**Hand-over: powered hip exoskeleton, gait laboratory visit**

The customer studies how powered help at the hips changes walking and lifting. They need a hip exoskeleton that a volunteer wears over clothes, and will take four a year.

- Peak assistance is 42 N m at each hip, in flexion and extension. On the treadmill, 10 N m rms per hip for an hour.
- It must keep up with a leg swinging at 1,000°/s. With the power off, the leg must swing freely.
- Hip motion: 20° back, 100° forward, 12° to each side. Nothing may dig into the groin in a squat.
- Hip breadths run from 330 to 380 mm. Thighs are about 165 mm across at 240 mm below the hip joint, and 130 mm at 350 mm.
- Worn mass is at most 8 kg. Standing, it may be at most 650 mm wide over the hips at any size, to pass the treadmill's rails.
- Supply is 37 V nominal, to suit their bench supplies. It must run 1.5 h at 70 W average. Batteries come out without tools.
- Their own control software runs on board.
- Either hand must be able to cut the drives. Metal that can be touched keeps to ISO 13732-1 for 10 s contact.
- Use is indoors, 15 to 30 °C, with plenty of sweat. Between sessions it hangs from 20 mm pegs.

**Cost:** €12,000 to make each set, with no more than €1,500 of tooling in the year.

**Maker:** a short-run equipment workshop with sewing and electronics benches, printers, sheet-metal and welding bays, and machine tools. Its usual suppliers cover castings, mouldings, composites, gears, heat treatment, circuit boards and finishing.

---

**Where the 42 N m goes**

Whatever a drive does to the thigh, it does in reverse to the pelvis, so I start with the body. I hold each thigh at two heights, 236 and 354 mm below the hip axis. Shared equally, the force is 42 / (0.236 + 0.354) = 71 N at each.

The trunk is harder. A frame held only at the pelvis has a belt 30 mm above the axis and a lumbar pad at 158 mm. That short lever asks for 42 / 0.128 = 328 N per hip, twice that in a lift. If the frame runs up to a chest strap at 380 mm, the force falls to 42 / 0.35 = 120 N per hip. The batteries and computer need a home anyway, so the frame becomes a backpack.

Two milled 7075 spars, 14 x 10 mm at the foot, carry the moment. At the upper foot screw each sees 120 N x 0.205 m = 24.6 N m. With the 5.5 mm hole taken out, that gives 24,600 / (8.5 x 10² / 6) = 174 MPa, against a yield near 500. If the belts took none of the reaction it would be 296 MPa. Fatigue at the hole's edge is still to be worked out.

From each hip a 6 mm plate wraps round to the lower back. There it is 64 mm high and works in torsion: 3 x 42,000 / (64 x 6²) = 55 MPa in shear. At the plate's worst place I estimate 156 MPa, still to be tested. A carbon laminate would be lighter, but needs a mould for each hand, and the tooling money rules that out. Laser-cut 7075 rolled to a 63 mm inner radius stretches its skin by 3/66, or 4.5%, and T6 sheet bears about 8%.

Both plates screw to a milled lumbar block. Its rows of M5 threads at 14 mm pitch give 316, 344, 372 or 400 mm between the hip pads.

**A drive that lets go**

A leg that swings freely without power rules out a high reduction. The motor's 88 g magnet ring, at 47 mm radius, adds 0.01 kg m² to the hip when it turns seven times as fast as the joint. Behind 50:1 it would add 0.5. Direct drive fails the other way: 42 N m is 7.5 times what this 90 mm motor gives. One planetary stage of 18, 54 and 126 teeth suits both, and there is no brake.

I let the housing turn with the thigh and hold the planet carrier still on the pelvis. The stator's reaction then adds to the ring gear's torque, and the ratio is 1 + 126 / 18 = 8. The motor must give 42 / 8 / 0.95 = 5.5 N m; it is good for 5.6. Each sun tooth carries 5.6 / 0.0045 / 3 = 415 N, about 270 MPa at the root by Lewis over the 10 mm face, so sun and planets are case-hardened. They are hobbed. A hob can't reach inside the ring gear, so that is wire-eroded from quenched and tempered steel.

The gears sit inside the stator's 72 mm bore. Beside the motor they would add at least 12 mm a side. That would still pass the rails, but the bore is empty anyway. The actuator is 55 mm thick.

A turning housing also lets the strut hang in the 19 mm gap between drum and hip plate. Outside the drum, it would sit 66 mm further from the thigh, and the twist in it would grow from 14 to 23 N m. The price is that power and CAN leads must cross the joint. They loop behind the hip with slack for full flexion, and a cushioned clip at the lumbar block takes their pull.

A crossed roller bearing, 50 x 66 x 8 mm, carries the housing. Six M4 screws and, at each end, two 4 mm dowels on a 30 mm circle hold the hub. The dowels alone would bear 42 / 0.015 / 2 = 1,400 N each, or 111 MPa. Urethane-sleeved stops meet a steel post a degree beyond the controlled range of 30° back to 120° forward.

Heat is the weak spot. Rated torque, 17.5 N m, takes 9.3 A and leaves 1.5 x 9.3² x 0.325 = 42 W in each winding. The closed drum can't shed that and stay touchable, so the driver lowers the torque when the housing reaches 55 °C. I estimate that 12 N m rms remains in walking in a 23 °C room, and less at 30 °C.

**Following a leg sideways**

The wearer's hip joint lies about 95 mm from the midline and my sideways hinge about 200 mm. Swinging ±15° therefore moves the cuffs 2 x 105 x sin 15° = 54 mm along the thigh. Fixed cuffs would drag that over the skin. So a 7075 link, 44 x 6 mm, slides ±30 mm in a nylon sleeve lined with PTFE. A light spring carries the sleeve and cuffs, 0.30 kg or 2.9 N, at mid travel.

The hinge is an 8 mm pin in two polymer bushes 38 mm apart. Driving torque and twist together load each with about 1,000 N, or 16 MPa. The link is grooved for leads and pocketed for lightness. At peak torque I estimate 230 MPa in it, its most loaded place and one to test.

For the groin, a small arm on each drive's yoke holds an elastic cord from the front edge of the cloth hip wing. In a deep bend the cord draws that edge clear. The arm pivots on a friction washer, so it can be folded down.

**What four a year allows**

One plain mould at perhaps €4,000 would break the tooling limit and put €1,000 on each set. So sleeve, cuffs, pack shell, battery tray and guards are sintered nylon, which also gives ribs, windows and strap bars in one piece. Housings, hubs and yokes are turned or milled. Flat pieces such as the pack plate and brackets are laser-cut. The harness is cut and sewn from cloth, webbing and foam. I buy the motors, bearings, encoders, buckles, computer and batteries.

Two 18.5 V, 3 Ah packs in series give 37 V and 111 Wh. They sit under a magnetic hatch beneath the peel-off cloth. Film seals the pack plate's windows against sweat. The stop button sits on the right shoulder strap, over the chest.

**Putting it together**

The carrier goes together first, then into the housing with its bearing. Ring gear, adapter and stator follow. The magnets pull hard, so the rotor is lowered on three jack screws. The back housing, driver and cover close the drum; yoke, link and sleeve go on the other face. Each leg then bolts to its hip plate and gets its cuffs, both plates go on the lumbar block, and the pack follows. For service, the sleeve opens by its face plate and the leads unplug from the driver and power boards.

**Against the note**

- Peak 42 N m: not shown. The motor gives 5.6 N m against 5.5 needed, but I guessed the 5% gear loss. It has to be measured; above 6%, the motor must grow.
- 10 N m rms for an hour, and touch temperature: to be tested. At 30 °C my estimate shrinks to 12 x √(25 / 32) = 10.6 N m; if less than 10 remains, the drum needs cooling fins.
- 1,000°/s: to be tested. I expect about 850°/s from 37 V alone and 1,100 with field weakening.
- Free swing without power: no brake and a low ratio; drag to be tested.
- Flexion: met, 30° back and 120° forward against 20° and 100°.
- Sideways 12°: met at all but the widest setting, where it isn't certain. There the slide ends the swing near 13° if the wearer's joint lies at my 95 mm; one nearer the midline needs a longer slot. At the two narrowest the hinge allows its full 15°.
- Groin clearance: to be tested on wearers.
- Hip breadth: met in four steps. A wearer between two is up to 7 mm a side off, which pads and belts take up. The frame's depth is fixed.
- Thighs: met; the straps are laid out for 164 and 128 mm and adjust.
- Mass: the budget is 6.2 kg, but the pieces add up to nearly 7.0. Either is below 8; to be weighed.
- Width: met, 584 mm at the widest setting against 650.
- 37 V: met by the batteries; a lead for the bench supplies isn't in the model yet. Running time: 111 / 70 = 1.59 h, a thin margin, to be tested. The 1.5 h takes 95% of the packs' rated charge, too much once they age, so they need more capacity.
- Tool-free batteries, on-board computer and a stop for either hand: met.
- Pegs: a cloth loop, bonded and riveted to the top of the pack plate, has an opening of 26 x 30 mm for one 20 mm peg. Eyes on the drives, 79 mm above the hip axis, would leave the pack, which reaches 492 mm, above and behind them, and the free hips would let it tip backward. A peg would need 75 mm to reach past an upright pack. But I estimate the set's centre of mass 75 mm ahead of the loop and 400 mm below it, so the pack leans about 11° toward the wall, and the peg needs at least 74 x cos 11° + 198 x sin 11° = 110 mm, or the loop can slide off; the customer must be asked how long theirs are, and how the set hangs from it is to be tested.
- Indoors and sweat: film, paint and anodising serve most of it; to be tested. The hip hubs are still bare aluminium and many outer screws blackened steel: the hubs must be anodised, and the screws stainless.
- Cost: not costed; parts, labour and tooling must be priced against €12,000 and €1,500 before release. Printed nylon, rolled plate and bought motors serve it, and no piece needs a mould.

design.py (build123d, millimetres) builds the pieces and their assembly, and ends with product, the parts list, where each made piece names the folder of its shop programs. Its other words: bodies: what moves as one, the first standing still; joins: how the copies of a body hold; joints: a tree, each at 0 in the pose drawn; stops: copies that meet at the end of a range; couples: gears, screws, belts and cables; springs: their two ends; cables: drawn only; order: each copy with the way it comes from, and how far; show: about six seconds of the product at work; stands: false if it is held, hung or bolted down; yearly: how many are made in a year; spec: the ratings, loads, sizes and flows of such a product; drives: what moves each axis. Part 1 of 5:

FILE: design.py
"""Powered hip exoskeleton: a quasi-direct drive at each hip, sliding thigh struts, a pelvic frame on a textile harness, and a backpack."""
import functools
import math
from bisect import bisect
from itertools import accumulate

from build123d import *


# ---------------------------------------------------------------- the wearer, who faces -x
HIP_HALF_WIDTH = 184                # to the hip plates' inner faces, at the second of four settings
FLEXION = (0, 34)
HIP_RANGE = (-30, 120)
ABDUCTION = 15                      # each way
SLIDE_TRAVEL = 30                   # each way from standing
RATED_NM, PEAK_NM, HIP_SPEED = 17.5, 42, 1100   # after 5% loss in the gears
# The winding bears the rated torque for good, but the closed drum then grows too warm to touch. The drum doesn't lie on the skin,
# and the driver lowers the torque at 55 C (ISO 13732-1, metal touched for 10 s)

# ---------------------------------------------------------------- fits
EDGE = 0.5                          # lead-in chamfers
PRESS = 0.02                        # interference on the diameter
SLIP = 0.04                         # play of pilots and pins
EASY = 0.12                         # play of a register that pins locate
BOND = 0.06                         # play of bonded seats
SLIDE = 0.3                         # play a side in printed guides
LAY = 0.05                          # between layers of cloth
PITCH = {2: 0.4, 2.5: 0.45, 3: 0.5, 4: 0.7, 5: 0.8}
CLEAR = {2: 2.4, 2.5: 2.9, 3: 3.4, 4: 4.5, 5: 5.5}
SINK = 2.24                         # ISO 10642 head, in diameters

# ---------------------------------------------------------------- actuator: z runs outward along the hip axis, -y down the strut
DRUM_D = 110
DRUM_BORE = 98
SPIGOT_D, SPIGOT_H = 72, 5
LIP_D, LIP_T = 61, 1.5              # with its shim
SHIM_T = 0.2                        # peeled until each bearing ring stands 0.03 proud of its seat, so that the screws clamp it
OUTPUT_BEARING = (50, 66, 8)        # crossed roller bearing RA5008
FLOOR_Z = LIP_T + OUTPUT_BEARING[2]
RIM_Z, BACK_T = 36, 3
FACE_Z = RIM_Z + BACK_T
RIM_SCREW_R, RIM_SCREWS, RIM_THREAD = 52, 6, 7
RELIEF_W, RELIEF_LAND, RELIEF_Z = 10, 10, 15   # the wall is milled thin from inside, up to so many degrees from each rim screw
BOLT_R = 44                         # yoke, adapter and cover screws
YOKE_ANGLES = [22.5 + 45 * k for k in range(8)]
EAR_ANGLES = YOKE_ANGLES[1:3] + YOKE_ANGLES[5:7]
ADAPTER_ANGLES = [90 * k for k in range(4)]
LEAD_ANGLE = 45                     # where the leads pass round the rotor
CHANNEL_W, CHANNEL_R, CHANNEL_CORNER, CHANNEL_Z = 14, 53, 3.5, 10.5
SENSOR_HOLE_D, SENSOR_HOLE_AT, LEAD_SLEEVE = 8.5, (48.5, -2.7), (1.6, 8.6, CHANNEL_Z - SPIGOT_H)   # the readhead's plug passes the hole, and a slit sleeve shuts it
GROOVE_R, LEAD_GROOVE_W, LEAD_GROOVE_DEPTH, LEAD_BEND = 52, 12, 2, 6
SHIELD_R, SHIELD_T, SHIELD_FLOOR_T, SHIELD_SCREW, SHIELD_EAR_D = 49.3, 1, 2, (30, 13), 9   # the lead guard

MODULE, PRESSURE_ANGLE, BACKLASH = 0.5, 20, 0.05   # 8:1 planetary stage
SUN_TEETH, PLANET_TEETH, RING_TEETH, PLANETS = 18, 54, 126, 3
ORBIT_R = MODULE * (SUN_TEETH + PLANET_TEETH) / 2
PLANET_ANGLES = [90 + 360 / PLANETS * k for k in range(PLANETS)]
POST_ANGLES = [a + 180 / PLANETS for a in PLANET_ANGLES]
GEAR_W = 10
NEEDLE_BEARING = (6, 10, 9)         # HK0609
THRUST_WASHER = (6.1, 12, 0.5)
PLANET_PIN_L, END_PLAY = 26, 0.2
TOOTH_LEAD_IN = 0.5
CARRIER_D, CARRIER_Z, CARRIER_SHOULDER_D, PILOT_H = 58, 13, 55, 2
POST_D, POST_R, POST_THREAD = 11, 23, 7
PLANET_Z = CARRIER_Z + THRUST_WASHER[2] + END_PLAY / 2
CAP_Z = CARRIER_Z + 2 * THRUST_WASHER[2] + GEAR_W + END_PLAY
CAP_T, CAP_BORE = 3, 17
OUTPUT_R, OUTPUT_SCREWS = 15, 6     # six M4 and two dowels on a 30 mm circle
DOWEL_D, DOWEL_L, DOWEL_ANGLES, DOWEL_DEPTH = 4, 10, (30, 150), 6
RING_D, RING_TOP, RING_FLANGE_D, RING_FLANGE_T = 68, 23.6, 81, 2
RING_PIN_D, RING_PIN_L, RING_PIN_R = 3, 6, 38
ADAPTER_Z, ADAPTER_SHOULDER_D, NOTCH_R = 14, 75, 39
STATOR_BORE, STATOR_D, STATOR_Z, STATOR_STACK, SLOTS, END_TURN = 72, 90, 16.5, 12, 36, 1.7
AIR_GAP, MAGNET_T, MAGNETS, ROTOR_D, SKIRT_Z = 0.5, 1, 42, 96.5, 16
ROTOR_BORE = STATOR_D + 2 * (AIR_GAP + MAGNET_T)
DISC_Z, DISC_T, DISC_LIP = 30.8, 2.4, 0.8
DISC_WINDOW_D, DISC_WINDOW_R, DISC_WINDOWS = 22, 29, 6
JACK_R, JACK_ANGLES = 20, (30, 150, 270)   # three M3 jack screws lower the rotor against its magnets' pull
SUN_BEARING, ROTOR_BEARING = (6, 13, 5), (12, 21, 5)   # 686 and 6801
SUN_BEARING_Z, ANVIL_D = 7.5, 10     # through this hole in the carrier an anvil backs the bearing's inner ring while the sun goes in
SUN_SHOULDER_D, SUN_TOP, SHANK_D, SHANK_L = 7.5, 24.5, 7, 13
KEY_W, KEY_L, KEY_DEPTH, KEYWAY_R = 2, 10, 1.2, 4.5    # DIN 6885 A 2 x 2 x 10
KEY_Z = SUN_TOP + SHANK_L / 2
ROTOR_BOSS_D, JOURNAL_TOP = 14.5, 42.9
ENCODER_MAGNET = (8, 2.5)
WAVE_WASHER = (17, 20.5, 0.8)       # as fitted; 1.5 free
BACK_PILOT_H, BACK_RECESS_D, BACK_BOSS_D, BACK_BOSS_Z, BACK_LIP_D = 1, 94, 26, 43, 17.5
WINDOW_D, WINDOW_R = 20, 27
BOARD_D, BOARD_T, SPACER_D, SPACER_H = 73, 1.6, 5, 6
BOARD_Z = FACE_Z + SPACER_H
BOARD_SCREW_R, BOARD_ANGLES, BOARD_HOLE_D = 32, (10, 140, 210, 330), 2.7
COVER_D, COVER_Z, COVER_WALL, COVER_EDGE = 78, 55, 1.5, 1
GAP_PAD, GAP_PAD_AT, FET_H = (38, 6), (-12, 8.5), 1.1   # leads the transistors' heat into the cover
EAR_D, EAR_T, EAR_FILLET = 8, 2.5, 3.5
PLUG_NOTCH_W, PLUG_NOTCH_Y, PLUG_NOTCH_Z, PLUG_NOTCH_CORNER = 36, -30, 46, 3.5
CLAMP_T, COMB_Y, COMB_T, COMB_W, COMB_Z = 2.5, -52, 4, 34, 52

# Plugs, by their makers' sizes: (depth, width, height) of the socket; a place is (x, y, the way its mouth faces)
XT30, MR30, PLUG_L, POLE_PITCH, PHASE_PITCH = (9, 11.3, 5), (9, 13.4, 5), 8, 5, 3.5
POLES_BEHIND, PHASES_BEHIND, POLE_HOLE_D = 13.1, 13.2, 1.9
GH_DEPTH, GH_HEIGHT, GH_PITCH, GH_ENDS, GH_PLUG_L = 4.05, 4.25, 1.25, 4.5, 3
CAN_WAYS, IMU_WAYS, SENSOR_WAYS, SWITCH_WAYS, COMPUTER_WAYS = 4, 5, 6, 7, 14   # each kind of lead has its own count, so that none fits another's socket
DRIVER_POWER, DRIVER_CAN, DRIVER_IMU = (0, -35, -90), (12.5, -31, -90), (-12.5, -31, -90)
DRIVER_PHASES, DRIVER_SENSORS = (1, 23, 0), (20, 6, 90)   # under the board
POWER_WIRE, PHASE_WIRE, CAN_WIRE, IMU_WIRE, SENSOR_WIRE, SWITCH_WIRE, SWITCH_LEAD = 3, 1.8, 2.2, 2, 1.4, 1.1, 4
POWER_SLACK = ([(129, 114, 54), (128, 56, 14)], [(128, 70, 52)])   # left and right: behind the seat, the upright leg's power leads sag by what full flexion takes up

# ---------------------------------------------------------------- hip hub, stops and yoke
HUB_H, HUB_D, HUB_BORE, HUB_HEAD_D, HUB_SHOULDER_D, HUB_SHOULDER_T = 19, 42, 22, 55, 58, 1.5
CODE_RING_Z, CODE_RING_D, CODE_RING_T = -3.5, 63, 2.5
READHEAD_R, READHEAD_L, READHEAD_W, READHEAD_H, READHEAD_SCREW = 32, 9, 20, 4.5, (38.5, 7.5)
STOP_R, STOP_POST_ANGLE, STOP_POST_D, STOP_POST_L = 43, 45, 12, 13
STOP_SPIGOT = (8, 3)                # takes the blow into the hip plate
STOP_RELIEF = 2                     # counterbore in the spigot, for the screw's cone and thread run-out
STOP_BOSS_D, STOP_BOSS_ANGLES = 13, (-6.8, 186.8)       # their buffers meet the post a degree past the hip's range
BUFFER_BORE, BUFFER_D, BUFFER_L = 12.6, 19, 14
GUARD_WALL, GUARD_H, GUARD_END = 2, 17, -16
GUARD_SCREW_R, GUARD_ANGLES, GUARD_TAB = 50, (14, 56, 124, 166), (7, 2.5)
HINGE_Y, HINGE_Z, KNUCKLE_R, HINGE_D = -44, -8.3, 8, 8
BUSH = (8, 10, 8, 15, 1)            # flanged polymer bush: bore, outside, length, flange, its thickness
HEAD_W, LUG_T, HINGE_PLAY = 44, 6, 0.2
LUG_X = HEAD_W / 2 + BUSH[4] + HINGE_PLAY / 2
PIN_HEAD, PIN_END, E_CLIP = (11, 2), 3, (6, 12, 0.7)    # DIN 6799 6
YOKE_NOTCH_W, YOKE_NOTCH_R, YOKE_CORNER = 7, 44.5, 1.5
ARM_PIVOT, ARM_D, ARM_TAIL, ARM_END = (41, -62), 17, 8, 56      # on the yoke, as (forward, up); the arm's ends lie so far behind and before it
ARM_HUB_D, ARM_HUB_L, ARM_CONE_L = 28, 9, 9
ARM_TILT, ARM_SWING = (0, 62), 65   # downward: left and right as they are set, and between the bracket's two stop edges
ARM_FLAT, ARM_SHOULDER, ARM_THREAD = 5, 9.5, 8          # the flat lies so far from the arm's axis, and ends so far before the pivot
FRICTION_WASHER, SPRING_WASHER = (5.3, 10, 1), (5.3, 10, 0.5)
BRACKET_T, BRACKET_R, ARM_SCREWS = 4, 9, [(46, -21), (36, -34)]
BRACKET_TOP = [(33, -39, 3), (30, -35, 3), (30, -30, 3), (42, -16, 3), (51, -16, 3), (51, -26, 3), (45, -38, 12)]
WHEEL_D, WHEEL_T, WHEEL_GAP, CORD_GRIP = 36, 16, 1, 7.5
WHEEL_RECESS = (31, 12)

# ---------------------------------------------------------------- thigh strut; a "drop" is measured down from the hip axis
LINK_W, LINK_T, LINK_DROP = HEAD_W, 6, 298
LINK_FULL_DROP, TONGUE_W, TONGUE_DROP, TIP_W = 259, 37, 284, 12   # the link narrows to enter the sleeve's foot
ROOF_L, ROOF_H, HEAD_BLEND = 9, 7.8, 7                  # the head's two stop faces
LINK_FACE = HINGE_Z + LINK_T / 2
DUCT_W, DUCT_DEPTH, DUCT_TOP, DUCT_DROP, DUCT_GROOVE = 13, 3, 70, 183, (7, 2.1)
IMU, IMU_DROP, IMU_POCKET = (22, 16, 3), 165, (25, 19, 3.2, 2.5)
SLEEVE_W, SLEEVE_TOP, SLEEVE_STEP, FOOT_W, STRUT_DROP, SLEEVE_BACK, SLEEVE_CORNER = 63, 152, 290, 46, 353, 4, 4
FACE_PLATE_T, NOTCH_W = 2, 32
LINER_T, LINER_SINK, LINER_PLAY, FACE_LINER_T = 1.5, 1, 0.2, 0.5   # PTFE on both faces and both edges of the link
LINER_TOP, LINER_L, LINER_GROOVE = 161, 118, 2          # each edge liner stands in a groove of the sleeve's floor
FLOOR_LINER_W, FLOOR_LINER_RAIL, FLOOR_LINER_BAR, FLOOR_LINER_CORNER = 41, 6, 16, 1.5   # a frame, which the slide stop pins
RAIL_X, RAIL_DROP, RAIL_PITCH = 27, 158, 62
FOOT_X, FOOT_DROPS = 15, (324, 344)
SLIDE_STOP_DROP, SLIDE_STOP_D, STOP_SLOT_W = 260, 6, 7.5   # the stop touches only the slot's ends: the liners take the torque
SLIDE_STOP_BOSS = (7, 1.5)          # behind the sleeve, round the stop's insert
LINK_POCKET, LINK_POCKET_X, LINK_POCKET_DROPS = (9, 4.5), 13, (76, 124)   # width and depth, in the link's back
LINK_WINDOW_W, LINK_WINDOW_X, LINK_WINDOW_DROPS = 7, -10.5, (204, 274)   # inside the sleeve
SPRING = dict(wire=0.45, outer=5.5, active_coils=38, free_length=94, fitted_length=54)   # carries the sleeve and cuffs at mid travel
SPRING_X, SPRING_DROP, SPRING_SLOT_W, SPRING_SEAT, SPRING_LUG = 11, 281, 6, (8.6, 4, 1.5), (5, 5)
GUIDE_GAP = LINER_T - LINER_SINK + LINER_PLAY
RAIL_Z = LINK_FACE + LINER_PLAY
PLATE_SEAT_Z = RAIL_Z + FACE_LINER_T
GUIDE_Z = LINK_FACE - LINK_T - GUIDE_GAP
SEAT_Z, RECESS_Z = GUIDE_Z - SLEEVE_BACK, GUIDE_Z - LINER_SINK
CUFF_WALL, CUFF_PAD_T, BAR_D, CUFF_SLOT, WEBBING_T = 4, 5, 7, 3.5, 1.5
CUFF_RIB_T, WINDOW_CORNER = 12, 1.5                     # ribs carry the bars above and below the windows
# thigh: the cuff's radius less its pad; bar: degrees round to the strap's bars; ring: the strap's radius, and how far its middle lies forward and inward;
# laps: how far the strap's rear and front ends lie back on it
UPPER_CUFF = dict(thigh=84, stand=4, bar=36, top=198, bottom=256, drop=236, width=30, ring=(82, 9, 4), laps=(45, 100), screws=[(RAIL_X, RAIL_DROP + RAIL_PITCH)])
LOWER_CUFF = dict(thigh=66, stand=6, bar=47, top=306, bottom=382, drop=354, width=45, ring=(64, 6, 3), laps=(40, 80), screws=[(FOOT_X, d) for d in FOOT_DROPS])
DIAL_D, DIAL_H, DIAL_RIM, TAB_W, TAB_L = 36, 9, (22, 29, 1), 30, 20
LACE_D = 0.8

# ---------------------------------------------------------------- pelvic frame and harness, from the middle of the hip axis
PLATE_T, BEND_X, BEND_R, PLATE_END_Y, END_CORNER = 6, 36, 63, 26, 6
BEND_Y = HIP_HALF_WIDTH - BEND_R
BACK_X = BEND_X + BEND_R
ACTUATOR_Y = HIP_HALF_WIDTH + PLATE_T + HUB_H
# Flat patterns are (distance round the body, height, corner radius); on the hip's flat side the distance is x.
PLATE_TOP, PLATE_LOW = 191, 127
PLATE_FRONT = [(140, PLATE_LOW, 40), (12, -56, 25), (-42, -5, 25), (105, PLATE_TOP, 30)]
WING_T, WING_TOP, WING_LOW, FRONT_X, FRONT_R = 2, 197, 122, -30, 100
FRONT_Y = HIP_HALF_WIDTH - FRONT_R
WING_FRONT = [(136, WING_LOW, 30), (76, 4, 30), (42, -61, 15), (-34, -59, 25), (-68, -32, 30), (-92, 4), (-92, 48), (-38, 48, 10), (-17, 88, 40), (3, 116, 20),
              (30, 124), (30, 128), (19, 133, 3), (1, 171, 3), (50, 177, 60), (106, WING_TOP, 40)]
CORD_EYE, CORD_EYE_D, CORD_D = (-78, -4), 4, 3
CORD_PINCHED = 1.5                  # the cord's thickness under the thumb wheel's screw
ACCESS_D = 12                       # holes in the wing over the lumbar block's screws
WING_SCREWS, WING_SCREW_Y, WING_WASHER = [(10, -32), (4, 36)], (54, 96), (4.3, 12, 1)   # beside the hip and at the back, they take the belts' pull into the plate
BELT_W, BELT_Z, BELT_LAP = 38, 30, 22
UPPER_BELT_W, UPPER_BELT_LINE, UPPER_BELT_SLOPES = 30, [(28, 156), (-40, 131), (-108, 79), (-156, 18)], (0.3, 0.5, 1.1, 1.3)
SEAT_X, SEAT_R, SEAT_LEAVES, SEAT_START, SEAT_Z_ENDS, SEAT_Z_BACK = 124, 75, 50, 28, 22, -11
BUCKLE_BAR_Y, BUCKLE_BAR_D, BUCKLE_W, BUCKLE_T = 33, 4, 48, 10
LOCK_BAR_Y, LOCK_BAR_D, BUCKLE_TAIL = 47, 3, 90         # the ladder lock, and the webbing that is left to let out
FIXED_BAR_Y, LOCK_H, LOCK_CHEEK = 11, 7, 3              # of a ladder lock on its own, from its middle bar
SEAT_LOCK_Y, SEWN_LAP = -10, 1.5                        # the seat strap's lock follows the frame's four widths; sewn ends overlap by so many widths
PAD_T, HIP_PAD, HIP_PAD_AT, LUMBAR_PAD_H, LUMBAR_PAD_Z, LUMBAR_PAD_WRAP = 10, (54, 112), (-1, 36), 60, 158, 45
BLOCK_W, BLOCK_H, BLOCK_T, BLOCK_Z, BLOCK_CORNER, BLOCK_BEVEL = 226, 66, 13, 161, 19, 1
BLOCK_STEP, BLOCK_STEP_T = 2.5, 4   # its front layer is so much smaller all round
BLOCK_WALL, BLOCK_BOSS_D, BLOCK_FILLET, BLOCK_RAIL_T, BLOCK_WINDOWS = 2.5, 11, 6, 8, [(33, 68), (82, 106)]
LUMBAR_TIERS = [(228, 47, 12, 9.8), (223, 62, 0, 7)]   # the cover's two steps: width, height, middle above the block's, thickness
LUMBAR_CORNER, LUMBAR_ROUND, LUMBAR_WALL, LUMBAR_RIM = 17, 3, 1.2, 3.5
# Two rows of threads in the block set the width between the hip pads: 316, 344, 372 or 400
WIDTH_STEP, WIDTH_HOLES, FIRST_HOLE_Y, BLOCK_SCREW_Z = 14, 6, 26, 20
BLOCK_SCREW_Y = [FIRST_HOLE_Y + WIDTH_STEP * k for k in range(WIDTH_HOLES)]
HARNESS_CLIP = (8, 0.8, 12, 12)     # DIN 3016: the band's bore, thickness and width, and the reach from screw to bore
CUSHION_BORE = 5                    # of its rubber, which grips a leg's three leads, 6 mm across

# ---------------------------------------------------------------- backpack: x runs up from the hip axis, y to the left, z backward from the plate
PACK_PLATE_T, PACK_HALF, PACK_EDGE, CLOTH_T, SHELL_T = 1.5, 102, 10, 1, 1.6
SPAR_Y, SPAR_T, SPAR_WIDTHS = 75, 10, [(152, 14), (200, 14), (294, 8), (414, 7)]   # two spars carry the hips' reaction up to the straps
SPAR_FOOT_X, SPAR_SCREW_X, SPAR_CORNER = (158, 175), (232, 330, 407), 3   # screws into the lumbar block, and from the plate
STRAP_NOTCH, SPAR_LOOP, STRAP_ANGLE = 2.5, 2.3, 40      # behind a spar; the radius on which webbing turns round it, and how far forward it leaves
PACK_X = BACK_X + PLATE_T + BLOCK_T + SPAR_T + PACK_PLATE_T
PACK_DEPTHS = ((166, 24), (250, 50), (322, 71), (372, 59), (430, 53), (492, 47))   # above 372
PACK_BOTTOM, PACK_TOP, CLOTH_ENDS = PACK_DEPTHS[0][0], PACK_DEPTHS[-1][0], (169, 489)
# A cushion's shape: its depths, half its width, the radius of its ends, and how full its section is (2 is an ellipse)
PACK_SHAPE = (PACK_DEPTHS, PACK_HALF, PACK_EDGE, 4.5)
BOLSTER_SHAPE = (((198, 14), (232, 17), (256, 26), (280, 21), (308, 26), (340, 24), (380, 20), (420, 18), (456, 9)), 9, 5, 2.5)   # above 372
FACING_SHAPE = (((200, 13), (462, 13)), 66, 8, 4.5)
# Folds of the cloth: height, half width, and the line of the crest; on the sides as (x, z), on the back and the facing as (x, y)
SIDE_FOLDS = ((9, 6, ((372, -32), (334, 3), (308, 20), (270, 24), (205, 20))), (5, 4.5, ((400, -24), (372, 0), (345, 20), (315, 33), (262, 36))),
              (4, 5, ((424, 14), (371, 34), (327, 46), (270, 47))), (7, 6, ((326, -30), (285, -9), (253, -4), (220, -3))),
              (5, 5, ((282, -28), (260, -20), (240, -22))), (4, 4, ((250, -26), (226, -15), (196, -10))))
UPPER_FOLDS = ((4, 6, ((450, -20), (416, -2), (380, 14))), (5, 12, ((420, 23), (530, 23))))   # the second stands off the gills, and is open at the top
BACK_FOLDS = ((3.5, 10, ((320, 74), (268, 56), (232, 22), (226, 0))), (3.5, 10, ((486, 76), (440, 56), (410, 22), (405, 0))))
FACING_LOBES = tuple((4, 17, ((x - 36, 32), (x + 36, 32))) for x in (248, 331, 414))   # quilted, with a channel for the spine
FOLD_STEP = 3.5
CORE_T, CORE_PLAY = 10, 5           # the bolsters' foam, and how far it stays inside their outline
SHELL_SCREW_X, SHELL_SCREW_Y, SHELL_BOSS = (222, 348, 464), 92, (10, 9)
HATCH_OPENING, HATCH, HATCH_LEDGE, HATCH_CORNER, HATCH_GRIP = (98, 160), (128, 172), 3, 12, (30, 16)   # over the batteries, under the cloth
HATCH_MAGNET, MAGNET_PITCH, MAGNET_BOSS_D, MAGNET_SINK = (8, 3), (112, 80), 11, 7
HARNESS_NOTCH = 9                   # in the shell's rim
POWER_BOARD, POWER_BOARD_X, POWER_HOLES, STANDOFF_D, STANDOFF_L = (56, 130), 262, (48, 122), 4.2, 8
POWER_CORNER, POWER_HOLE_D, POWER_INLET = 3, 3.2, (8, 65, 90)
POWER_OUTLETS = [(-28, 49, 180), (-28, -49, 180)]
POWER_CAN = [(-27, 35, 180), (-27, -35, 180)]
POWER_IMU, POWER_SWITCHES, POWER_COMPUTER = (-27, 0, 180), (-11, -64, -90), (8, -64, -90)
BATTERY, BATTERY_X, TRAY_WALL, TRAY_FLOOR, TRAY_H = (43, 137, 33), 348, 2, 4, 14
BATTERY_PLAY, BATTERY_SOCKET_Z = 0.5, 18
TRAY_SCREWS, TRAY_EAR = (52, 60), (10, 8)
CINCH_W, CINCH_Y, CINCH_LAP = 20, 40, 22
COMPUTER, COMPUTER_X, COMPUTER_HOLES, COMPUTER_HOLES_Y = (56, 85, 1.5), 434, (49, 58), 10
TRUNK_IMU_X = 192
SWITCH_BOX, SWITCH_WALL, SWITCH_BASE_T, SWITCH_FLANGE, SWITCH_CORNER = (66, 38, 34), 2, 2, 5, 4   # on the right shoulder strap, over the chest
BUTTON_X, ROCKER_X, SWITCH_SCREWS, PILLAR_D = 13, -18, [(-5, -12), (-5, 12)], 8
STOP_HOLE_D, BUTTON_NUT, ROCKER, ROCKER_HOLE = 16, (19, 3), (19, 12.7), (19.2, 12.9)
PLATE_WINDOWS = [(219, 24, 116), (267, 56, 106), (350, 96, 106), (434, 36, 120)]   # under the boards and the tray: place, length, width
BARRIER, BARRIER_X, BARRIER_T, BARRIER_HOLE_D = (264, 134), 331, 0.25, 8   # film over the windows and the standoffs
INLET_SLOT, INLET_Z, INLET_PITCH, INLET_ROWS = (9, 3), 8, 7, [(-66, 5), (0, 7), (66, 5)]   # air comes in through the shell's bottom, and water drains there
GILLS, GILL_X, GILL_PITCH, GILL_SLOT, GILL_Z = 5, 452, 7, (20, 3), 23   # air leaves by gills in both sides
GILL_WALL, GILL_SLOPE, GILL_RIM = 10, 45, 3             # they rise inward through a thick wall, so that drips run off
STUD_TAB, STUD_AT, STUD, STUD_DIMPLE = (16, 18), (215, 6), (10, 2, 4), 18   # a press stud at each side of the cover: cap, its height, post; it draws the cloth flat so far round
BACK_PAD, BACK_PAD_T, SPINE_W = (246, 108), 10, 20
CHEST_Z, CHEST_X, CHEST_HALF, CHEST_R = 380, -150, 168, 64
RETURN_W, RETURN_Z, RETURN_RISE, RETURN_END_R = 25, 275, 65, 20   # each shoulder strap returns under the arm to the lower part of the pack
RETURN_BEND, RETURN_LOCK_GAP, RETURN_TAIL = (16, 30), 20, 70   # x and radius of its rear bend, where its lock lies, and its tail
SHOULDER_W, SHOULDER_T, SHOULDER_Y, SHOULDER_TOP, SHOULDER_RIVETS = 50, WEBBING_T, 78, 540, (480, 12)
SHOULDER_R, SHOULDER_X = (45, 90, 40), -5               # radii at the back, the collarbone and the chest, and the second's centre
RIVET_D, RIVET_WASHER = 4, (4.3, 9, 0.8)
HANG_LOOP, HANG_OPENING, HANG_X = (64, 54), (26, 30), (500, 507)   # for a 20 mm peg, which clears the pack's top; the heights of their middles

UP = (Align.CENTER, Align.CENTER, Align.MIN)
FLIP = Rot(180, 0, 0)
SIDES = ("left", "right")


# ================================================================ features
def polar(r, angle):
    return r * math.cos(math.radians(angle)), r * math.sin(math.radians(angle))


def circle_of(r, angles):
    """Places on a bolt circle: at those angles, or so many at even steps."""
    return [polar(r, a) for a in ([360 * k / angles for k in range(angles)] if isinstance(angles, int) else angles)]


def turned_by(point, angle):
    (c, s), (x, y) = polar(1, angle), point
    return x * c - y * s, x * s + y * c


def corners_of(x, y):
    return [(i * x / 2, j * y / 2) for i in (-1, 1) for j in (-1, 1)]


def rod(d, z0, z1, mode=Mode.ADD):
    with Locations((0, 0, min(z0, z1))):
        Cylinder(d / 2, abs(z1 - z0), align=UP, mode=mode)


def hole(d, z0, z1):
    rod(d, z0, z1, Mode.SUBTRACT)


def slab(x, y, z0, z1, at=(0, 0), mode=Mode.ADD):
    with Locations((*at, min(z0, z1))):
        Box(x, y, abs(z1 - z0), align=UP, mode=mode)


def mouth(d, face, far):
    """A 90 degree countersink, d across on the face, in a hole that runs toward far."""
    with Locations(Pos(0, 0, face) * (FLIP if far < face else Rot(0, 0, 0))):
        Cone(d / 2, 0.5, d / 2 - 0.5, align=UP, mode=Mode.SUBTRACT)


def sunk_hole(d, face, far):
    hole(CLEAR[d], face, far)
    mouth(SINK * d, face, far)


def blind_thread(d, face, depth):
    """Tapped downward from the face, and drilled three pitches deeper."""
    hole(d, face, face - depth)
    hole(d - PITCH[d], face, face - depth - 3 * PITCH[d])


def chamfered(profile):
    """The corners (r, z) of a turned profile; a third number is that corner's chamfer."""
    out = []
    for before, corner, after in zip(profile[-1:] + profile[:-1], profile, profile[1:] + profile[:1]):
        if len(corner) == 2:
            out.append(corner)
            continue
        for other in (before, after):
            share = corner[2] / math.dist(corner[:2], other[:2])
            out.append((corner[0] + (other[0] - corner[0]) * share, corner[1] + (other[1] - corner[1]) * share))
    return out


def half_section(profile):
    with BuildSketch(Plane.XZ) as section:
        Polygon(*chamfered(profile), align=None)
    return section.sketch


def ring_profile(bore, outside, z0, z1, edge=0.2):
    return [(bore / 2, z0, edge), (outside / 2, z0, edge), (outside / 2, z1, edge), (bore / 2, z1, edge)]


def outline(corners):
    """A face from its corners (x, y); a third number is that corner's radius."""
    with BuildSketch() as face:
        area = sum(a[0] * b[1] - b[0] * a[1] for a, b in zip(corners, corners[1:] + corners[:1]))
        Polygon(*[c[:2] for c in (corners if area > 0 else corners[::-1])], align=None)
        for x, y, radius in (c for c in corners if len(c) == 3):
            fillet(face.vertices().sort_by_distance((x, y, 0))[0], radius)
    return face.sketch


def symmetric(corners):
    """Corners of the +x side, with their mirror images."""
    return corners + [(-c[0], *c[1:]) for c in corners[::-1]]


def tooth_points(teeth, addendum, dedendum, thinner):
    """(radius, half angle) along one involute flank: root, foot, middle, tip."""
    pitch, alpha = MODULE * teeth / 2, math.radians(PRESSURE_ANGLE)
    base, root, tip = pitch * math.cos(alpha), pitch - dedendum * MODULE, pitch + addendum * MODULE
    involute = lambda a: math.tan(a) - a
    half = lambda r: math.degrees((math.pi * MODULE / 2 - thinner) / (2 * pitch) + involute(alpha) - involute(math.acos(min(base / r, 1))))
    return [(r, half(r)) for r in (root, max(root, base), pitch, tip)]


def gear_face(teeth, addendum=1, dedendum=1.25, thinner=BACKLASH):
    """Involute teeth, the first centred on +x."""
    root, foot, middle, tip = tooth_points(teeth, addendum, dedendum, thinner)
    step = 360 / teeth
    with BuildLine() as tooth:
        for way in (-1, 1):
            ThreePointArc(*[polar(r, way * half) for r, half in (foot, middle, tip)])
            if foot[0] > root[0]:
                Line(*[polar(r, way * half) for r, half in (root, foot)])
        ThreePointArc(*[polar(tip[0], way * tip[1]) for way in (-1, 0, 1)])
        ThreePointArc(*[polar(root[0], turn) for turn in (root[1], step / 2, step - root[1])])
    face = Face(Wire([edge.rotate(Axis.Z, step * k) for k in range(teeth) for edge in tooth.edges()]))
    return face if face.normal_at().Z > 0 else -face


# ================================================================ rolled sheet and webbing
def course(circles, laps=(0, 0), zero=None):
    """The mid-line of a strip that runs over circles (x, y, r): r > 0 turns left, r < 0 right, 0 is an end; it leaves a first and last circle after their laps.
    Gives runs (distance, x, y, heading, length, radius). zero: (run, the distance at which it starts)."""
    lines = []
    for (x0, y0, r0), (x1, y1, r1) in zip(circles, circles[1:]):
        apart = math.hypot(x1 - x0, y1 - y0)
        heading = math.atan2(y1 - y0, x1 - x0) - math.asin((r1 - r0) / apart)
        lines.append((x0 + r0 * math.sin(heading), y0 - r0 * math.cos(heading), heading, math.sqrt(apart ** 2 - (r1 - r0) ** 2), 0))
    runs = []
    for line, after, (_, _, r) in zip(lines, lines[1:] + [None], circles[1:]):
        runs.append(line)
        if r:
            length = abs(r) * ((after[2] - line[2]) * math.copysign(1, r) % math.tau) if after else laps[1]
            runs.append((*along((0, *line), line[3]), length, r))
    if r := circles[0][2]:
        runs.insert(0, (*along((0, *lines[0][:3], 0, r), -laps[0]), laps[0], r))
    starts = [0, *accumulate(run[3] for run in runs)]
    shift = zero[1] - starts[zero[0]] if zero else 0
    return [(s + shift, *run) for s, run in zip(starts, runs)]


def along(run, s):
    """Place and heading at distance s on a run."""
    start, x, y, heading, _, r = run
    if not r:
        return x + (s - start) * math.cos(heading), y + (s - start) * math.sin(heading), heading
    turned = heading + (s - start) / r
    return x + r * (math.sin(turned) - math.sin(heading)), y - r * (math.cos(turned) - math.cos(heading)), turned


def end_of(runs):
    return runs[-1][0] + runs[-1][4]


def face_at(runs, s, height=0.0):
    """The plane that touches the strip's mid-surface at distance s: x along it, y up."""
    x, y, heading = along(runs[max(bisect([run[0] for run in runs], s) - 1, 0)], s)
    return Plane((x, y, height), x_dir=(math.cos(heading), math.sin(heading), 0), z_dir=(math.sin(heading), -math.cos(heading), 0))


def strip(runs, width, height=0.0):
    return outline([(s, height + way * width / 2) for s, way in ((runs[0][0], -1), (end_of(runs), -1), (end_of(runs), 1), (runs[0][0], 1))])


def rolled(runs, blank, t):
    """The flat blank, t thick, laid along the runs."""
    between = lambda a, b: (lambda cut: cut.faces() if cut else [])(blank & Pos((a + b) / 2, 0) * Face.make_rect(b - a, 4000))
    corners, solids = sorted({round(v.X, 6) for v in blank.vertices()}), []
    for run in runs:
        start, x, y, heading, length, r = run
        if not r:
            place = face_at([run], start).location * Pos(-start, 0, -t / 2)
            solids += [place * Solid.extrude(face, (0, 0, t)) for face in between(start, start + length)]
            continue
        centre = Plane((x - r * math.sin(heading), y + r * math.cos(heading), -1000), z_dir=(0, 0, 1), x_dir=(-r * math.sin(heading), r * math.cos(heading), 0))
        steps = [start, *[s for s in corners if start + 1e-3 < s < start + length - 1e-3], start + length]
        for a, b in zip(steps, steps[1:]):
            for face in between(a, b):
                stations, sections = [a + (b - a) * k / 8 for k in range(9)], []
                for s in stations:
                    cut = face.intersect(Edge.make_line((min(max(s, a + 1e-5), b - 1e-5), -1000), (min(max(s, a + 1e-5), b - 1e-5), 1000)))
                    low, high = (pick(v.Y for v in cut.vertices()) for pick in (min, max))
                    sections.append((face_at([run], s), low, high))
                across = lambda plane, low, high, thick: Wire.make_polygon([plane.from_local_coords((0, h, n * thick / 2)) for h, n in ((low, -1), (low, 1), (high, 1), (high, -1))])
                if max(abs(low - sections[0][1]) + abs(high - sections[0][2]) for _, low, high in sections) < 1e-6:
                    solids.append(Solid.revolve(Face(across(*sections[0], t)), math.degrees((b - a) / abs(r)), Axis(centre.origin, (0, 0, r))))
                else:
                    middle = face_at([run], (a + b) / 2).origin - centre.origin
                    seam = Plane(centre.origin, x_dir=(-middle.X, -middle.Y, 0), z_dir=(0, 0, 1))
                    barrel = Solid.make_cylinder(abs(r) + t / 2, 2000, seam) - Solid.make_cylinder(abs(r) - t / 2, 2000, seam)
                    solids += (barrel & Solid.make_loft([across(*section, t + 2) for section in sections])).solids()
    return solids[0].fuse(*solids[1:], tol=1e-4).clean()


def make_rolled(blank, side="left"):
    """A strip from its (runs, flat pattern, thickness); the right one is the left one's mirror image."""
    with BuildPart() as piece:
        add(rolled(*blank))
        if side == "right":
            mirror(about=Plane.XZ, mode=Mode.REPLACE)
    return piece.part


# ================================================================ actuator
OUTPUT_SEAT_D, OUTPUT_JOURNAL_D = OUTPUT_BEARING[1] - PRESS / 2, OUTPUT_BEARING[0] - PRESS / 2   # the journal is g5: the hip hub clamps the thin inner ring
HOUSING_PROFILE = [(LIP_D / 2, 0), (SPIGOT_D / 2 - SLIP / 2, 0, EDGE), (SPIGOT_D / 2 - SLIP / 2, SPIGOT_H), (DRUM_D / 2, SPIGOT_H, EDGE), (DRUM_D / 2, RIM_Z, EDGE),
                   (DRUM_BORE / 2, RIM_Z, 0.3), (DRUM_BORE / 2, FLOOR_Z), (OUTPUT_SEAT_D / 2, FLOOR_Z, 0.3), (OUTPUT_SEAT_D / 2, LIP_T - SHIM_T), (LIP_D / 2, LIP_T - SHIM_T)]


def lead_way(inner, outer, width=CHANNEL_W, aside=0):
    """A round-cornered pocket along the radius on which the leads run."""
    with BuildSketch() as way:
        with Locations(Rot(0, 0, LEAD_ANGLE) * Pos((inner + outer) / 2, aside)):
            RectangleRounded(outer - inner, width, min(CHANNEL_CORNER, width / 2 - 0.5))
    return way.sketch


def wall_reliefs():
    """Between the rim screws, except where the leads' channel lies."""
    step = 360 / RIM_SCREWS
    with BuildSketch() as relief:
        SlotArc(CenterArc((0, 0), CHANNEL_R - RELIEF_W / 2, RELIEF_LAND, step - 2 * RELIEF_LAND, mode=Mode.PRIVATE), RELIEF_W)
    return [Rot(0, 0, step * k) * relief.sketch for k in range(RIM_SCREWS) if k != LEAD_ANGLE // step]


def make_housing():
    with BuildPart() as housing:
        revolve(half_section(HOUSING_PROFILE), Axis.Z)
        for relief in wall_reliefs():
            extrude(Pos(0, 0, RELIEF_Z) * relief, RIM_Z, dir=(0, 0, 1), mode=Mode.SUBTRACT)
        extrude(Pos(0, 0, CHANNEL_Z) * lead_way(BOLT_R, CHANNEL_R), RIM_Z, mode=Mode.SUBTRACT)
        with Locations(turned_by(SENSOR_HOLE_AT, LEAD_ANGLE)):
            hole(SENSOR_HOLE_D, SPIGOT_H, CHANNEL_Z)
        with Locations(*circle_of(RIM_SCREW_R, RIM_SCREWS)):
            blind_thread(3, RIM_Z, RIM_THREAD)
        with Locations(*circle_of(BOLT_R, YOKE_ANGLES)):
            hole(CLEAR[3], SPIGOT_H, FLOOR_Z)
        with Locations(*circle_of(BOLT_R, ADAPTER_ANGLES)):
            sunk_hole(3, SPIGOT_H, FLOOR_Z)
        with Locations(*circle_of(RING_PIN_R, POST_ANGLES)):
            hole(RING_PIN_D - PRESS, SPIGOT_H, FLOOR_Z)
    return housing.part


WAVE_Z = RIM_Z + ROTOR_BEARING[2]
BACK_SEAT_D = ROTOR_BEARING[1]                          # H7: the outer ring slides, so that the wave washer preloads both bearings
BACK_PROFILE = [(BACK_SEAT_D / 2, RIM_Z, 0.3), (BACK_RECESS_D / 2, RIM_Z), (BACK_RECESS_D / 2, RIM_Z - BACK_PILOT_H), (DRUM_BORE / 2 - SLIP / 2, RIM_Z - BACK_PILOT_H, 0.3),
                (DRUM_BORE / 2 - SLIP / 2, RIM_Z), (DRUM_D / 2, RIM_Z, 0.3), (DRUM_D / 2, FACE_Z, 0.3), (BACK_BOSS_D / 2, FACE_Z), (BACK_BOSS_D / 2, BACK_BOSS_Z, EDGE),
                (BACK_LIP_D / 2, BACK_BOSS_Z), (BACK_LIP_D / 2, WAVE_Z + WAVE_WASHER[2]), (BACK_SEAT_D / 2, WAVE_Z + WAVE_WASHER[2])]


SHIELD_HOLES = [turned_by((SHIELD_SCREW[0], way * SHIELD_SCREW[1]), LEAD_ANGLE) for way in (-1, 1)]


def lead_groove():
    return lead_way(WINDOW_R, GROOVE_R, LEAD_GROOVE_W)


def make_back_housing():
    with BuildPart() as back:
        revolve(half_section(BACK_PROFILE), Axis.Z)
        extrude(Pos(0, 0, RIM_Z) * lead_way(NOTCH_R, DRUM_D / 2), -BACK_PILOT_H, mode=Mode.SUBTRACT)
        extrude(Pos(0, 0, RIM_Z) * lead_groove(), LEAD_GROOVE_DEPTH, mode=Mode.SUBTRACT)
        with Locations(polar(WINDOW_R, LEAD_ANGLE)):
            hole(WINDOW_D, RIM_Z, FACE_Z)
        with Locations(*circle_of(RIM_SCREW_R, RIM_SCREWS)):
            hole(CLEAR[3], RIM_Z, FACE_Z)
        with Locations(*circle_of(BOLT_R, EAR_ANGLES), *SHIELD_HOLES):
            hole(3, RIM_Z, FACE_Z)
        with Locations(*circle_of(BOARD_SCREW_R, BOARD_ANGLES)):
            hole(2.5, RIM_Z, FACE_Z)
    return back.part


SHIELD_Z = RIM_Z - SHIELD_FLOOR_T


def make_lead_guard():
    """A wall between the leads and the rotor: up the housing's channel, and in under the groove and the window, where their slack lies. x runs outward."""
    outside, (screw_r, aside), bend, width = SHIELD_R + SHIELD_T, SHIELD_SCREW, LEAD_BEND - PHASE_WIRE / 2 - EDGE, CHANNEL_W - 2 * EDGE
    section = [(screw_r, SHIELD_Z), (SHIELD_R, SHIELD_Z, bend - 2 * SHIELD_T), (SHIELD_R, SKIRT_Z), (outside, SKIRT_Z), (outside, RIM_Z - SLIDE, bend), (screw_r, RIM_Z - SLIDE)]
    with BuildPart() as guard:
        extrude(Plane.XZ * outline(section), width / 2, both=True)
        with BuildSketch(Plane.XY.offset(SHIELD_Z)):
            with Locations((WINDOW_R, 0)):
                Circle(WINDOW_D / 2 + SHIELD_FLOOR_T)
            with Locations((screw_r, 0)):
                SlotCenterToCenter(2 * aside, SHIELD_EAR_D, rotation=90)
        extrude(amount=SHIELD_FLOOR_T)
        with Locations((screw_r, -aside), (screw_r, aside)):
            sunk_hole(3, SHIELD_Z, RIM_Z)
    return guard.part


COVER_PROFILE = [(COVER_D / 2 - COVER_WALL, FACE_Z), (BOLT_R + EAR_D / 2 + 1, FACE_Z), (BOLT_R + EAR_D / 2 + 1, FACE_Z + EAR_T), (COVER_D / 2, FACE_Z + EAR_T),
                 (COVER_D / 2, COVER_Z, COVER_EDGE), (0, COVER_Z), (0, COVER_Z - COVER_WALL), (COVER_D / 2 - COVER_WALL, COVER_Z - COVER_WALL)]


def cover_foot():
    """The cover's flange: a narrow rim with four ears."""
    with BuildSketch() as foot:
        Circle(COVER_D / 2 + EDGE)
        for angle in EAR_ANGLES:
            with Locations(Rot(0, 0, angle) * Pos(BOLT_R - EAR_D / 2, 0)):
                SlotCenterToCenter(EAR_D, EAR_D)
        fillet([v for v in foot.vertices() if abs(math.hypot(v.X, v.Y) - COVER_D / 2 - EDGE) < 1e-3 and abs(v.Y) > EAR_D], EAR_FILLET)
    return foot.sketch


def plug_notch():
    with BuildSketch() as notch:
        with Locations((0, PLUG_NOTCH_Y)):
            RectangleRounded(PLUG_NOTCH_W, 2 * EAR_D, PLUG_NOTCH_CORNER, align=(Align.CENTER, Align.MAX))
    return notch.sketch


def make_driver_cover():
    with BuildPart() as cover:
        revolve(half_section(COVER_PROFILE), Axis.Z)
        extrude(cover_foot(), COVER_Z, mode=Mode.INTERSECT)
        extrude(Pos(0, 0, PLUG_NOTCH_Z) * plug_notch(), COVER_Z, mode=Mode.SUBTRACT)
        with Locations(*circle_of(BOLT_R, EAR_ANGLES)):
            hole(CLEAR[3], FACE_Z, FACE_Z + EAR_T)
    return cover.part


PLUG_Z = BOARD_Z + BOARD_T + XT30[2] / 2
COMB_LEADS = [(-POLE_PITCH / 2, POWER_WIRE), (POLE_PITCH / 2, POWER_WIRE), (DRIVER_CAN[0], CAN_WIRE), (DRIVER_IMU[0] - 1.6, IMU_WIRE), (DRIVER_IMU[0] + 1.6, IMU_WIRE)]


def make_lead_clamp():
    """A comb under the plugs; the leads are pressed into it, and it squeezes them by a tenth."""
    ears, seat = circle_of(BOLT_R, EAR_ANGLES[2:]), FACE_Z + EAR_T
    with BuildPart() as clamp:
        with BuildSketch(Plane.XY.offset(seat)):
            with Locations(*ears):
                Circle(EAR_D / 2 - EDGE)
            with Locations((0, COMB_Y)):
                Rectangle(COMB_W, COMB_T)
            make_hull()
            Circle(COVER_D / 2 + EDGE, mode=Mode.SUBTRACT)
        extrude(amount=CLAMP_T)
        slab(COMB_W, COMB_T, FACE_Z, COMB_Z, (0, COMB_Y))
        with Locations(*ears):
            hole(CLEAR[3], seat, seat + CLAMP_T)
        with BuildSketch(Plane.XZ.offset(-COMB_Y)):
            for x, d in COMB_LEADS:
                with Locations((x, PLUG_Z)):
                    Circle(0.45 * d)
                    Rectangle(0.75 * d, COMB_Z, align=(Align.CENTER, Align.MIN))
        extrude(amount=COMB_T, both=True, mode=Mode.SUBTRACT)
    return clamp.part


SUN_SEAT_D = SUN_BEARING[1] - PRESS / 2
PILOT_Z, CARRIER_STEP_Z = LIP_T - PILOT_H, FLOOR_Z + SHIM_T
CARRIER_PROFILE = [(0, PILOT_Z), (HUB_BORE / 2 - SLIP / 2, PILOT_Z, EDGE), (HUB_BORE / 2 - SLIP / 2, LIP_T), (OUTPUT_JOURNAL_D / 2, LIP_T, EDGE), (OUTPUT_JOURNAL_D / 2, CARRIER_STEP_Z),
                   (CARRIER_SHOULDER_D / 2, CARRIER_STEP_Z), (CARRIER_SHOULDER_D / 2, CARRIER_STEP_Z + EDGE), (CARRIER_D / 2, CARRIER_STEP_Z + EDGE, 0.3), (CARRIER_D / 2, CAP_Z), (0, CAP_Z)]

def make_carrier():
    with BuildPart() as carrier:
        revolve(half_section(CARRIER_PROFILE), Axis.Z)
        hole(DRUM_D, CARRIER_Z, CAP_Z)
        with Locations(*circle_of(POST_R, POST_ANGLES)):
            rod(POST_D, CARRIER_Z, CAP_Z)
            blind_thread(3, CAP_Z, POST_THREAD + 1)
        hole(SUN_SEAT_D, SUN_BEARING_Z, CARRIER_Z)
        mouth(SUN_BEARING[1] + 0.6, CARRIER_Z, LIP_T)
        hole(ANVIL_D, PILOT_Z, SUN_BEARING_Z)
        with Locations(*circle_of(ORBIT_R, PLANET_ANGLES)):
            hole(NEEDLE_BEARING[0] - PRESS, LIP_T, CARRIER_Z)
            mouth(NEEDLE_BEARING[0] + 0.6, CARRIER_Z, LIP_T)
        with Locations(*circle_of(OUTPUT_R, OUTPUT_SCREWS)):
            hole(4, LIP_T, CARRIER_Z)
        with Locations(*circle_of(OUTPUT_R, DOWEL_ANGLES)):
            hole(DOWEL_D - PRESS, LIP_T, LIP_T + DOWEL_DEPTH)
            hole(DOWEL_D - 0.2, LIP_T, LIP_T + DOWEL_DEPTH + 1)
    return carrier.part


CAP_PROFILE = ring_profile(CAP_BORE, CARRIER_D, CAP_Z, CAP_Z + CAP_T, 0.3)


def make_carrier_cap():
    with BuildPart() as cap:
        revolve(half_section(CAP_PROFILE), Axis.Z)
        with Locations(*circle_of(ORBIT_R, PLANET_ANGLES)):
            hole(NEEDLE_BEARING[0] + SLIP, CAP_Z, CAP_Z + CAP_T)
        with Locations(*circle_of(POST_R, POST_ANGLES)):
            sunk_hole(3, CAP_Z + CAP_T, CAP_Z)
    return cap.part


def tip_d(teeth):
    return MODULE * (teeth + 2)


PLANET_BORE = NEEDLE_BEARING[1] - 0.015                 # N6, as the drawn cup asks


def make_planet_gear():
    with BuildPart() as planet:
        extrude(gear_face(PLANET_TEETH), GEAR_W)
        hole(PLANET_BORE, 0, GEAR_W)
        mouth(NEEDLE_BEARING[1] + 0.6, 0, GEAR_W)
        mouth(NEEDLE_BEARING[1] + 0.6, GEAR_W, 0)
    return planet.part


NOSE_TOP = SUN_BEARING_Z + SUN_BEARING[2]
SUN_PROFILE = [(0, SUN_BEARING_Z), (SUN_BEARING[0] / 2, SUN_BEARING_Z, EDGE), (SUN_BEARING[0] / 2, NOSE_TOP), (SUN_SHOULDER_D / 2, NOSE_TOP), (SUN_SHOULDER_D / 2, CARRIER_Z),
               (tip_d(SUN_TEETH) / 2, CARRIER_Z, TOOTH_LEAD_IN), (tip_d(SUN_TEETH) / 2, SUN_TOP), (SHANK_D / 2 + PRESS / 2, SUN_TOP), (SHANK_D / 2 + PRESS / 2, SUN_TOP + SHANK_L, EDGE), (0, SUN_TOP + SHANK_L)]
KEY_PLANE = Plane((SHANK_D / 2 - KEY_DEPTH, 0, KEY_Z), x_dir=(0, 0, 1), z_dir=(1, 0, 0))


def make_sun_gear():
    with BuildPart() as sun:
        revolve(half_section(SUN_PROFILE), Axis.Z)
        with BuildSketch(Plane.XY.offset(CARRIER_Z)):
            Circle(tip_d(SUN_TEETH))
            add(gear_face(SUN_TEETH, addendum=1.1), mode=Mode.SUBTRACT)
        extrude(amount=SUN_TOP - CARRIER_Z, mode=Mode.SUBTRACT)
        with BuildSketch(KEY_PLANE):
            SlotOverall(KEY_L, KEY_W)
        extrude(amount=KEY_W, mode=Mode.SUBTRACT)
    return sun.part


RING_BORE = MODULE * (RING_TEETH - 2)
RING_PROFILE = [(RING_BORE / 2, FLOOR_Z, TOOTH_LEAD_IN), (RING_FLANGE_D / 2 - 0.1, FLOOR_Z, 0.3), (RING_FLANGE_D / 2 - 0.1, FLOOR_Z + RING_FLANGE_T, 0.3), (RING_D / 2 - BOND / 2, FLOOR_Z + RING_FLANGE_T),
                (RING_D / 2 - BOND / 2, RING_TOP, EDGE), (RING_BORE / 2, RING_TOP)]
RING_GAPS = dict(teeth=RING_TEETH, addendum=1.25, dedendum=1, thinner=-BACKLASH)


def make_ring_gear():
    with BuildPart() as ring:
        revolve(half_section(RING_PROFILE), Axis.Z)
        extrude(gear_face(**RING_GAPS), RIM_Z, mode=Mode.SUBTRACT)
        with Locations(*circle_of(RING_PIN_R, POST_ANGLES)):
            hole(RING_PIN_D + SLIP, FLOOR_Z, FLOOR_Z + RING_FLANGE_T)
            mouth(RING_PIN_D + 0.6, FLOOR_Z, RING_TOP)
    return ring.part


STATOR_TOP = STATOR_Z + STATOR_STACK
ADAPTER_PROFILE = [(RING_FLANGE_D / 2, FLOOR_Z, 0.3), (DRUM_BORE / 2 - EASY / 2, FLOOR_Z, EDGE), (DRUM_BORE / 2 - EASY / 2, ADAPTER_Z, 0.3), (ADAPTER_SHOULDER_D / 2, ADAPTER_Z),
                   (ADAPTER_SHOULDER_D / 2, STATOR_Z), (STATOR_BORE / 2 - BOND / 2, STATOR_Z), (STATOR_BORE / 2 - BOND / 2, STATOR_TOP, EDGE), (RING_D / 2, STATOR_TOP, 0.3),
                   (RING_D / 2, FLOOR_Z + RING_FLANGE_T, EDGE), (RING_FLANGE_D / 2, FLOOR_Z + RING_FLANGE_T)]


def make_ring_adapter():
    """Holds the ring gear inside and the stator outside, and leads the stator's heat into the housing."""
    with BuildPart() as adapter:
        revolve(half_section(ADAPTER_PROFILE), Axis.Z)
        extrude(lead_way(NOTCH_R, DRUM_D / 2), ADAPTER_Z, mode=Mode.SUBTRACT)
        with Locations(*circle_of(BOLT_R, YOKE_ANGLES + ADAPTER_ANGLES)):
            hole(3, FLOOR_Z, ADAPTER_Z)
    return adapter.part


DISC_TOP = DISC_Z + DISC_T
ROTOR_PROFILE = [(SHANK_D / 2, SUN_TOP, 0.2), (ROTOR_BOSS_D / 2, SUN_TOP, EDGE), (ROTOR_BOSS_D / 2, DISC_Z), (ROTOR_BORE / 2 - BOND / 2, DISC_Z, EDGE), (ROTOR_BORE / 2 - BOND / 2, DISC_TOP - DISC_LIP),
                 (ROTOR_D / 2, DISC_TOP - DISC_LIP), (ROTOR_D / 2, DISC_TOP, 0.3), (ROTOR_BOSS_D / 2, DISC_TOP), (ROTOR_BOSS_D / 2, RIM_Z), (ROTOR_BEARING[0] / 2, RIM_Z),
                 (ROTOR_BEARING[0] / 2, JOURNAL_TOP, EDGE), (ENCODER_MAGNET[0] / 2 + BOND / 2, JOURNAL_TOP, 0.2), (ENCODER_MAGNET[0] / 2 + BOND / 2, JOURNAL_TOP - ENCODER_MAGNET[1]),
                 (SHANK_D / 2, JOURNAL_TOP - ENCODER_MAGNET[1])]


def make_rotor_hub():
    with BuildPart() as hub:
        revolve(half_section(ROTOR_PROFILE), Axis.Z)
        with Locations(*circle_of(DISC_WINDOW_R, DISC_WINDOWS)):
            hole(DISC_WINDOW_D, DISC_Z, DISC_TOP)
        with Locations(*circle_of(JACK_R, JACK_ANGLES)):
            hole(3, DISC_Z, DISC_TOP)
        slab(KEYWAY_R, KEY_W, SUN_TOP, JOURNAL_TOP, (KEYWAY_R / 2, 0), Mode.SUBTRACT)
    return hub.part


def make_stator():
    """Bought, wound: 36 teeth, each with its coil."""
    back, shoe = STATOR_BORE / 2 + 2, STATOR_D / 2 - 0.8
    with BuildPart() as stator:
        with BuildSketch(Plane.XY.offset(STATOR_Z)):
            Circle(back)
            with PolarLocations(back - 1, SLOTS):
                Rectangle(STATOR_D, 2.8, align=(Align.MIN, Align.CENTER))
            with PolarLocations(shoe, SLOTS):
                Rectangle(2, 6, align=(Align.MIN, Align.CENTER))
            Circle(STATOR_D / 2, mode=Mode.INTERSECT)
            Circle(STATOR_BORE / 2, mode=Mode.SUBTRACT)
        extrude(amount=STATOR_STACK)
        with PolarLocations((back + shoe) / 2, SLOTS):
            slab(shoe - back - 0.4, 6, STATOR_Z - END_TURN, STATOR_TOP + END_TURN)
    return stator.part


def make_magnet_ring():
    """Bought: a steel ring with 42 magnets."""
    with BuildPart() as ring:
        rod(ROTOR_D, SKIRT_Z, DISC_TOP - DISC_LIP)
        hole(ROTOR_BORE, SKIRT_Z, DISC_TOP)
        with PolarLocations(ROTOR_BORE / 2 - MAGNET_T / 4, MAGNETS):
            slab(1.5 * MAGNET_T, 5.5, STATOR_Z, STATOR_TOP)
    return ring.part


def pole_holes(places, poles=2, pitch=POLE_PITCH, behind=POLES_BEHIND):
    """Where the pins of power sockets go through a board."""
    with Locations(*[Pos(x, y) * Rot(0, 0, facing) * Pos(-behind, 0) for x, y, facing in places]), GridLocations(0, pitch, 1, poles):
        hole(POLE_HOLE_D, 0, BOARD_T)


def make_driver_board():
    with BuildPart() as board:
        rod(BOARD_D, 0, BOARD_T)
        with Locations(*circle_of(BOARD_SCREW_R, BOARD_ANGLES)):
            hole(BOARD_HOLE_D, 0, BOARD_T)
        pole_holes([DRIVER_POWER])
        pole_holes([DRIVER_PHASES], 3, PHASE_PITCH, PHASES_BEHIND)
    return board.part


# ================================================================ hip hub, stops, yoke, hinge
HUB_PROFILE = [(HUB_BORE / 2, -HUB_H, EDGE), (HUB_D / 2, -HUB_H, EDGE), (HUB_D / 2, CODE_RING_Z - HUB_SHOULDER_T), (HUB_SHOULDER_D / 2, CODE_RING_Z - HUB_SHOULDER_T, 0.3), (HUB_SHOULDER_D / 2, CODE_RING_Z),
               (HUB_HEAD_D / 2 - BOND / 2, CODE_RING_Z), (HUB_HEAD_D / 2 - BOND / 2, LIP_T, 0.3), (HUB_BORE / 2, LIP_T, EDGE)]


def make_hip_hub():
    """Stands on the hip plate, carries the planet carrier, and keeps the output bearing's inner ring on it."""
    with BuildPart() as hub:
        revolve(half_section(HUB_PROFILE), Axis.Z)
        with Locations(*circle_of(OUTPUT_R, OUTPUT_SCREWS)):
            hole(CLEAR[4], -HUB_H, LIP_T)
        with Locations(*circle_of(OUTPUT_R, DOWEL_ANGLES)):
            hole(DOWEL_D + SLIP, -HUB_H, LIP_T)
    return hub.part


STOP_POST_PROFILE = [(CLEAR[5] / 2, -STOP_SPIGOT[1]), (STOP_SPIGOT[0] / 2 - SLIP / 2, -STOP_SPIGOT[1], 0.3), (STOP_SPIGOT[0] / 2 - SLIP / 2, 0), (STOP_POST_D / 2, 0, 0.3), (STOP_POST_D / 2, STOP_POST_L, EDGE), (2.5, STOP_POST_L),
                     (2.5, STOP_RELIEF - STOP_SPIGOT[1]), (CLEAR[5] / 2, STOP_RELIEF - STOP_SPIGOT[1])]
SLIDE_STOP_PROFILE = ring_profile(3.2, SLIDE_STOP_D, 0, PLATE_SEAT_Z - RECESS_Z)
PIN_GRIP = 2 * (LUG_X + LUG_T) + HINGE_PLAY
PIN_R, GROOVE_W = HINGE_D / 2 - SLIP / 2, E_CLIP[2] + 0.05
HINGE_PIN_PROFILE = [(0, -PIN_HEAD[1]), (PIN_HEAD[0] / 2, -PIN_HEAD[1], EDGE), (PIN_HEAD[0] / 2, 0), (PIN_R, 0), (PIN_R, PIN_GRIP + PIN_END, EDGE), (0, PIN_GRIP + PIN_END)]
WHEEL_PROFILE = [(WHEEL_RECESS[0] / 2, 0, EDGE), (WHEEL_D / 2, 0, 1.5), (WHEEL_D / 2, WHEEL_T, 1.5), (2.5, WHEEL_T), (2.5, WHEEL_RECESS[1]), (WHEEL_RECESS[0] / 2, WHEEL_RECESS[1])]


def make_turned(profile):
    with BuildPart() as piece:
        revolve(half_section(profile), Axis.Z)
    return piece.part


def make_stop_post():
    return make_turned(STOP_POST_PROFILE)


def make_slide_stop():
    return make_turned(SLIDE_STOP_PROFILE)


def make_thumb_wheel():
    """Brass, knurled on its rim."""
    return make_turned(WHEEL_PROFILE)
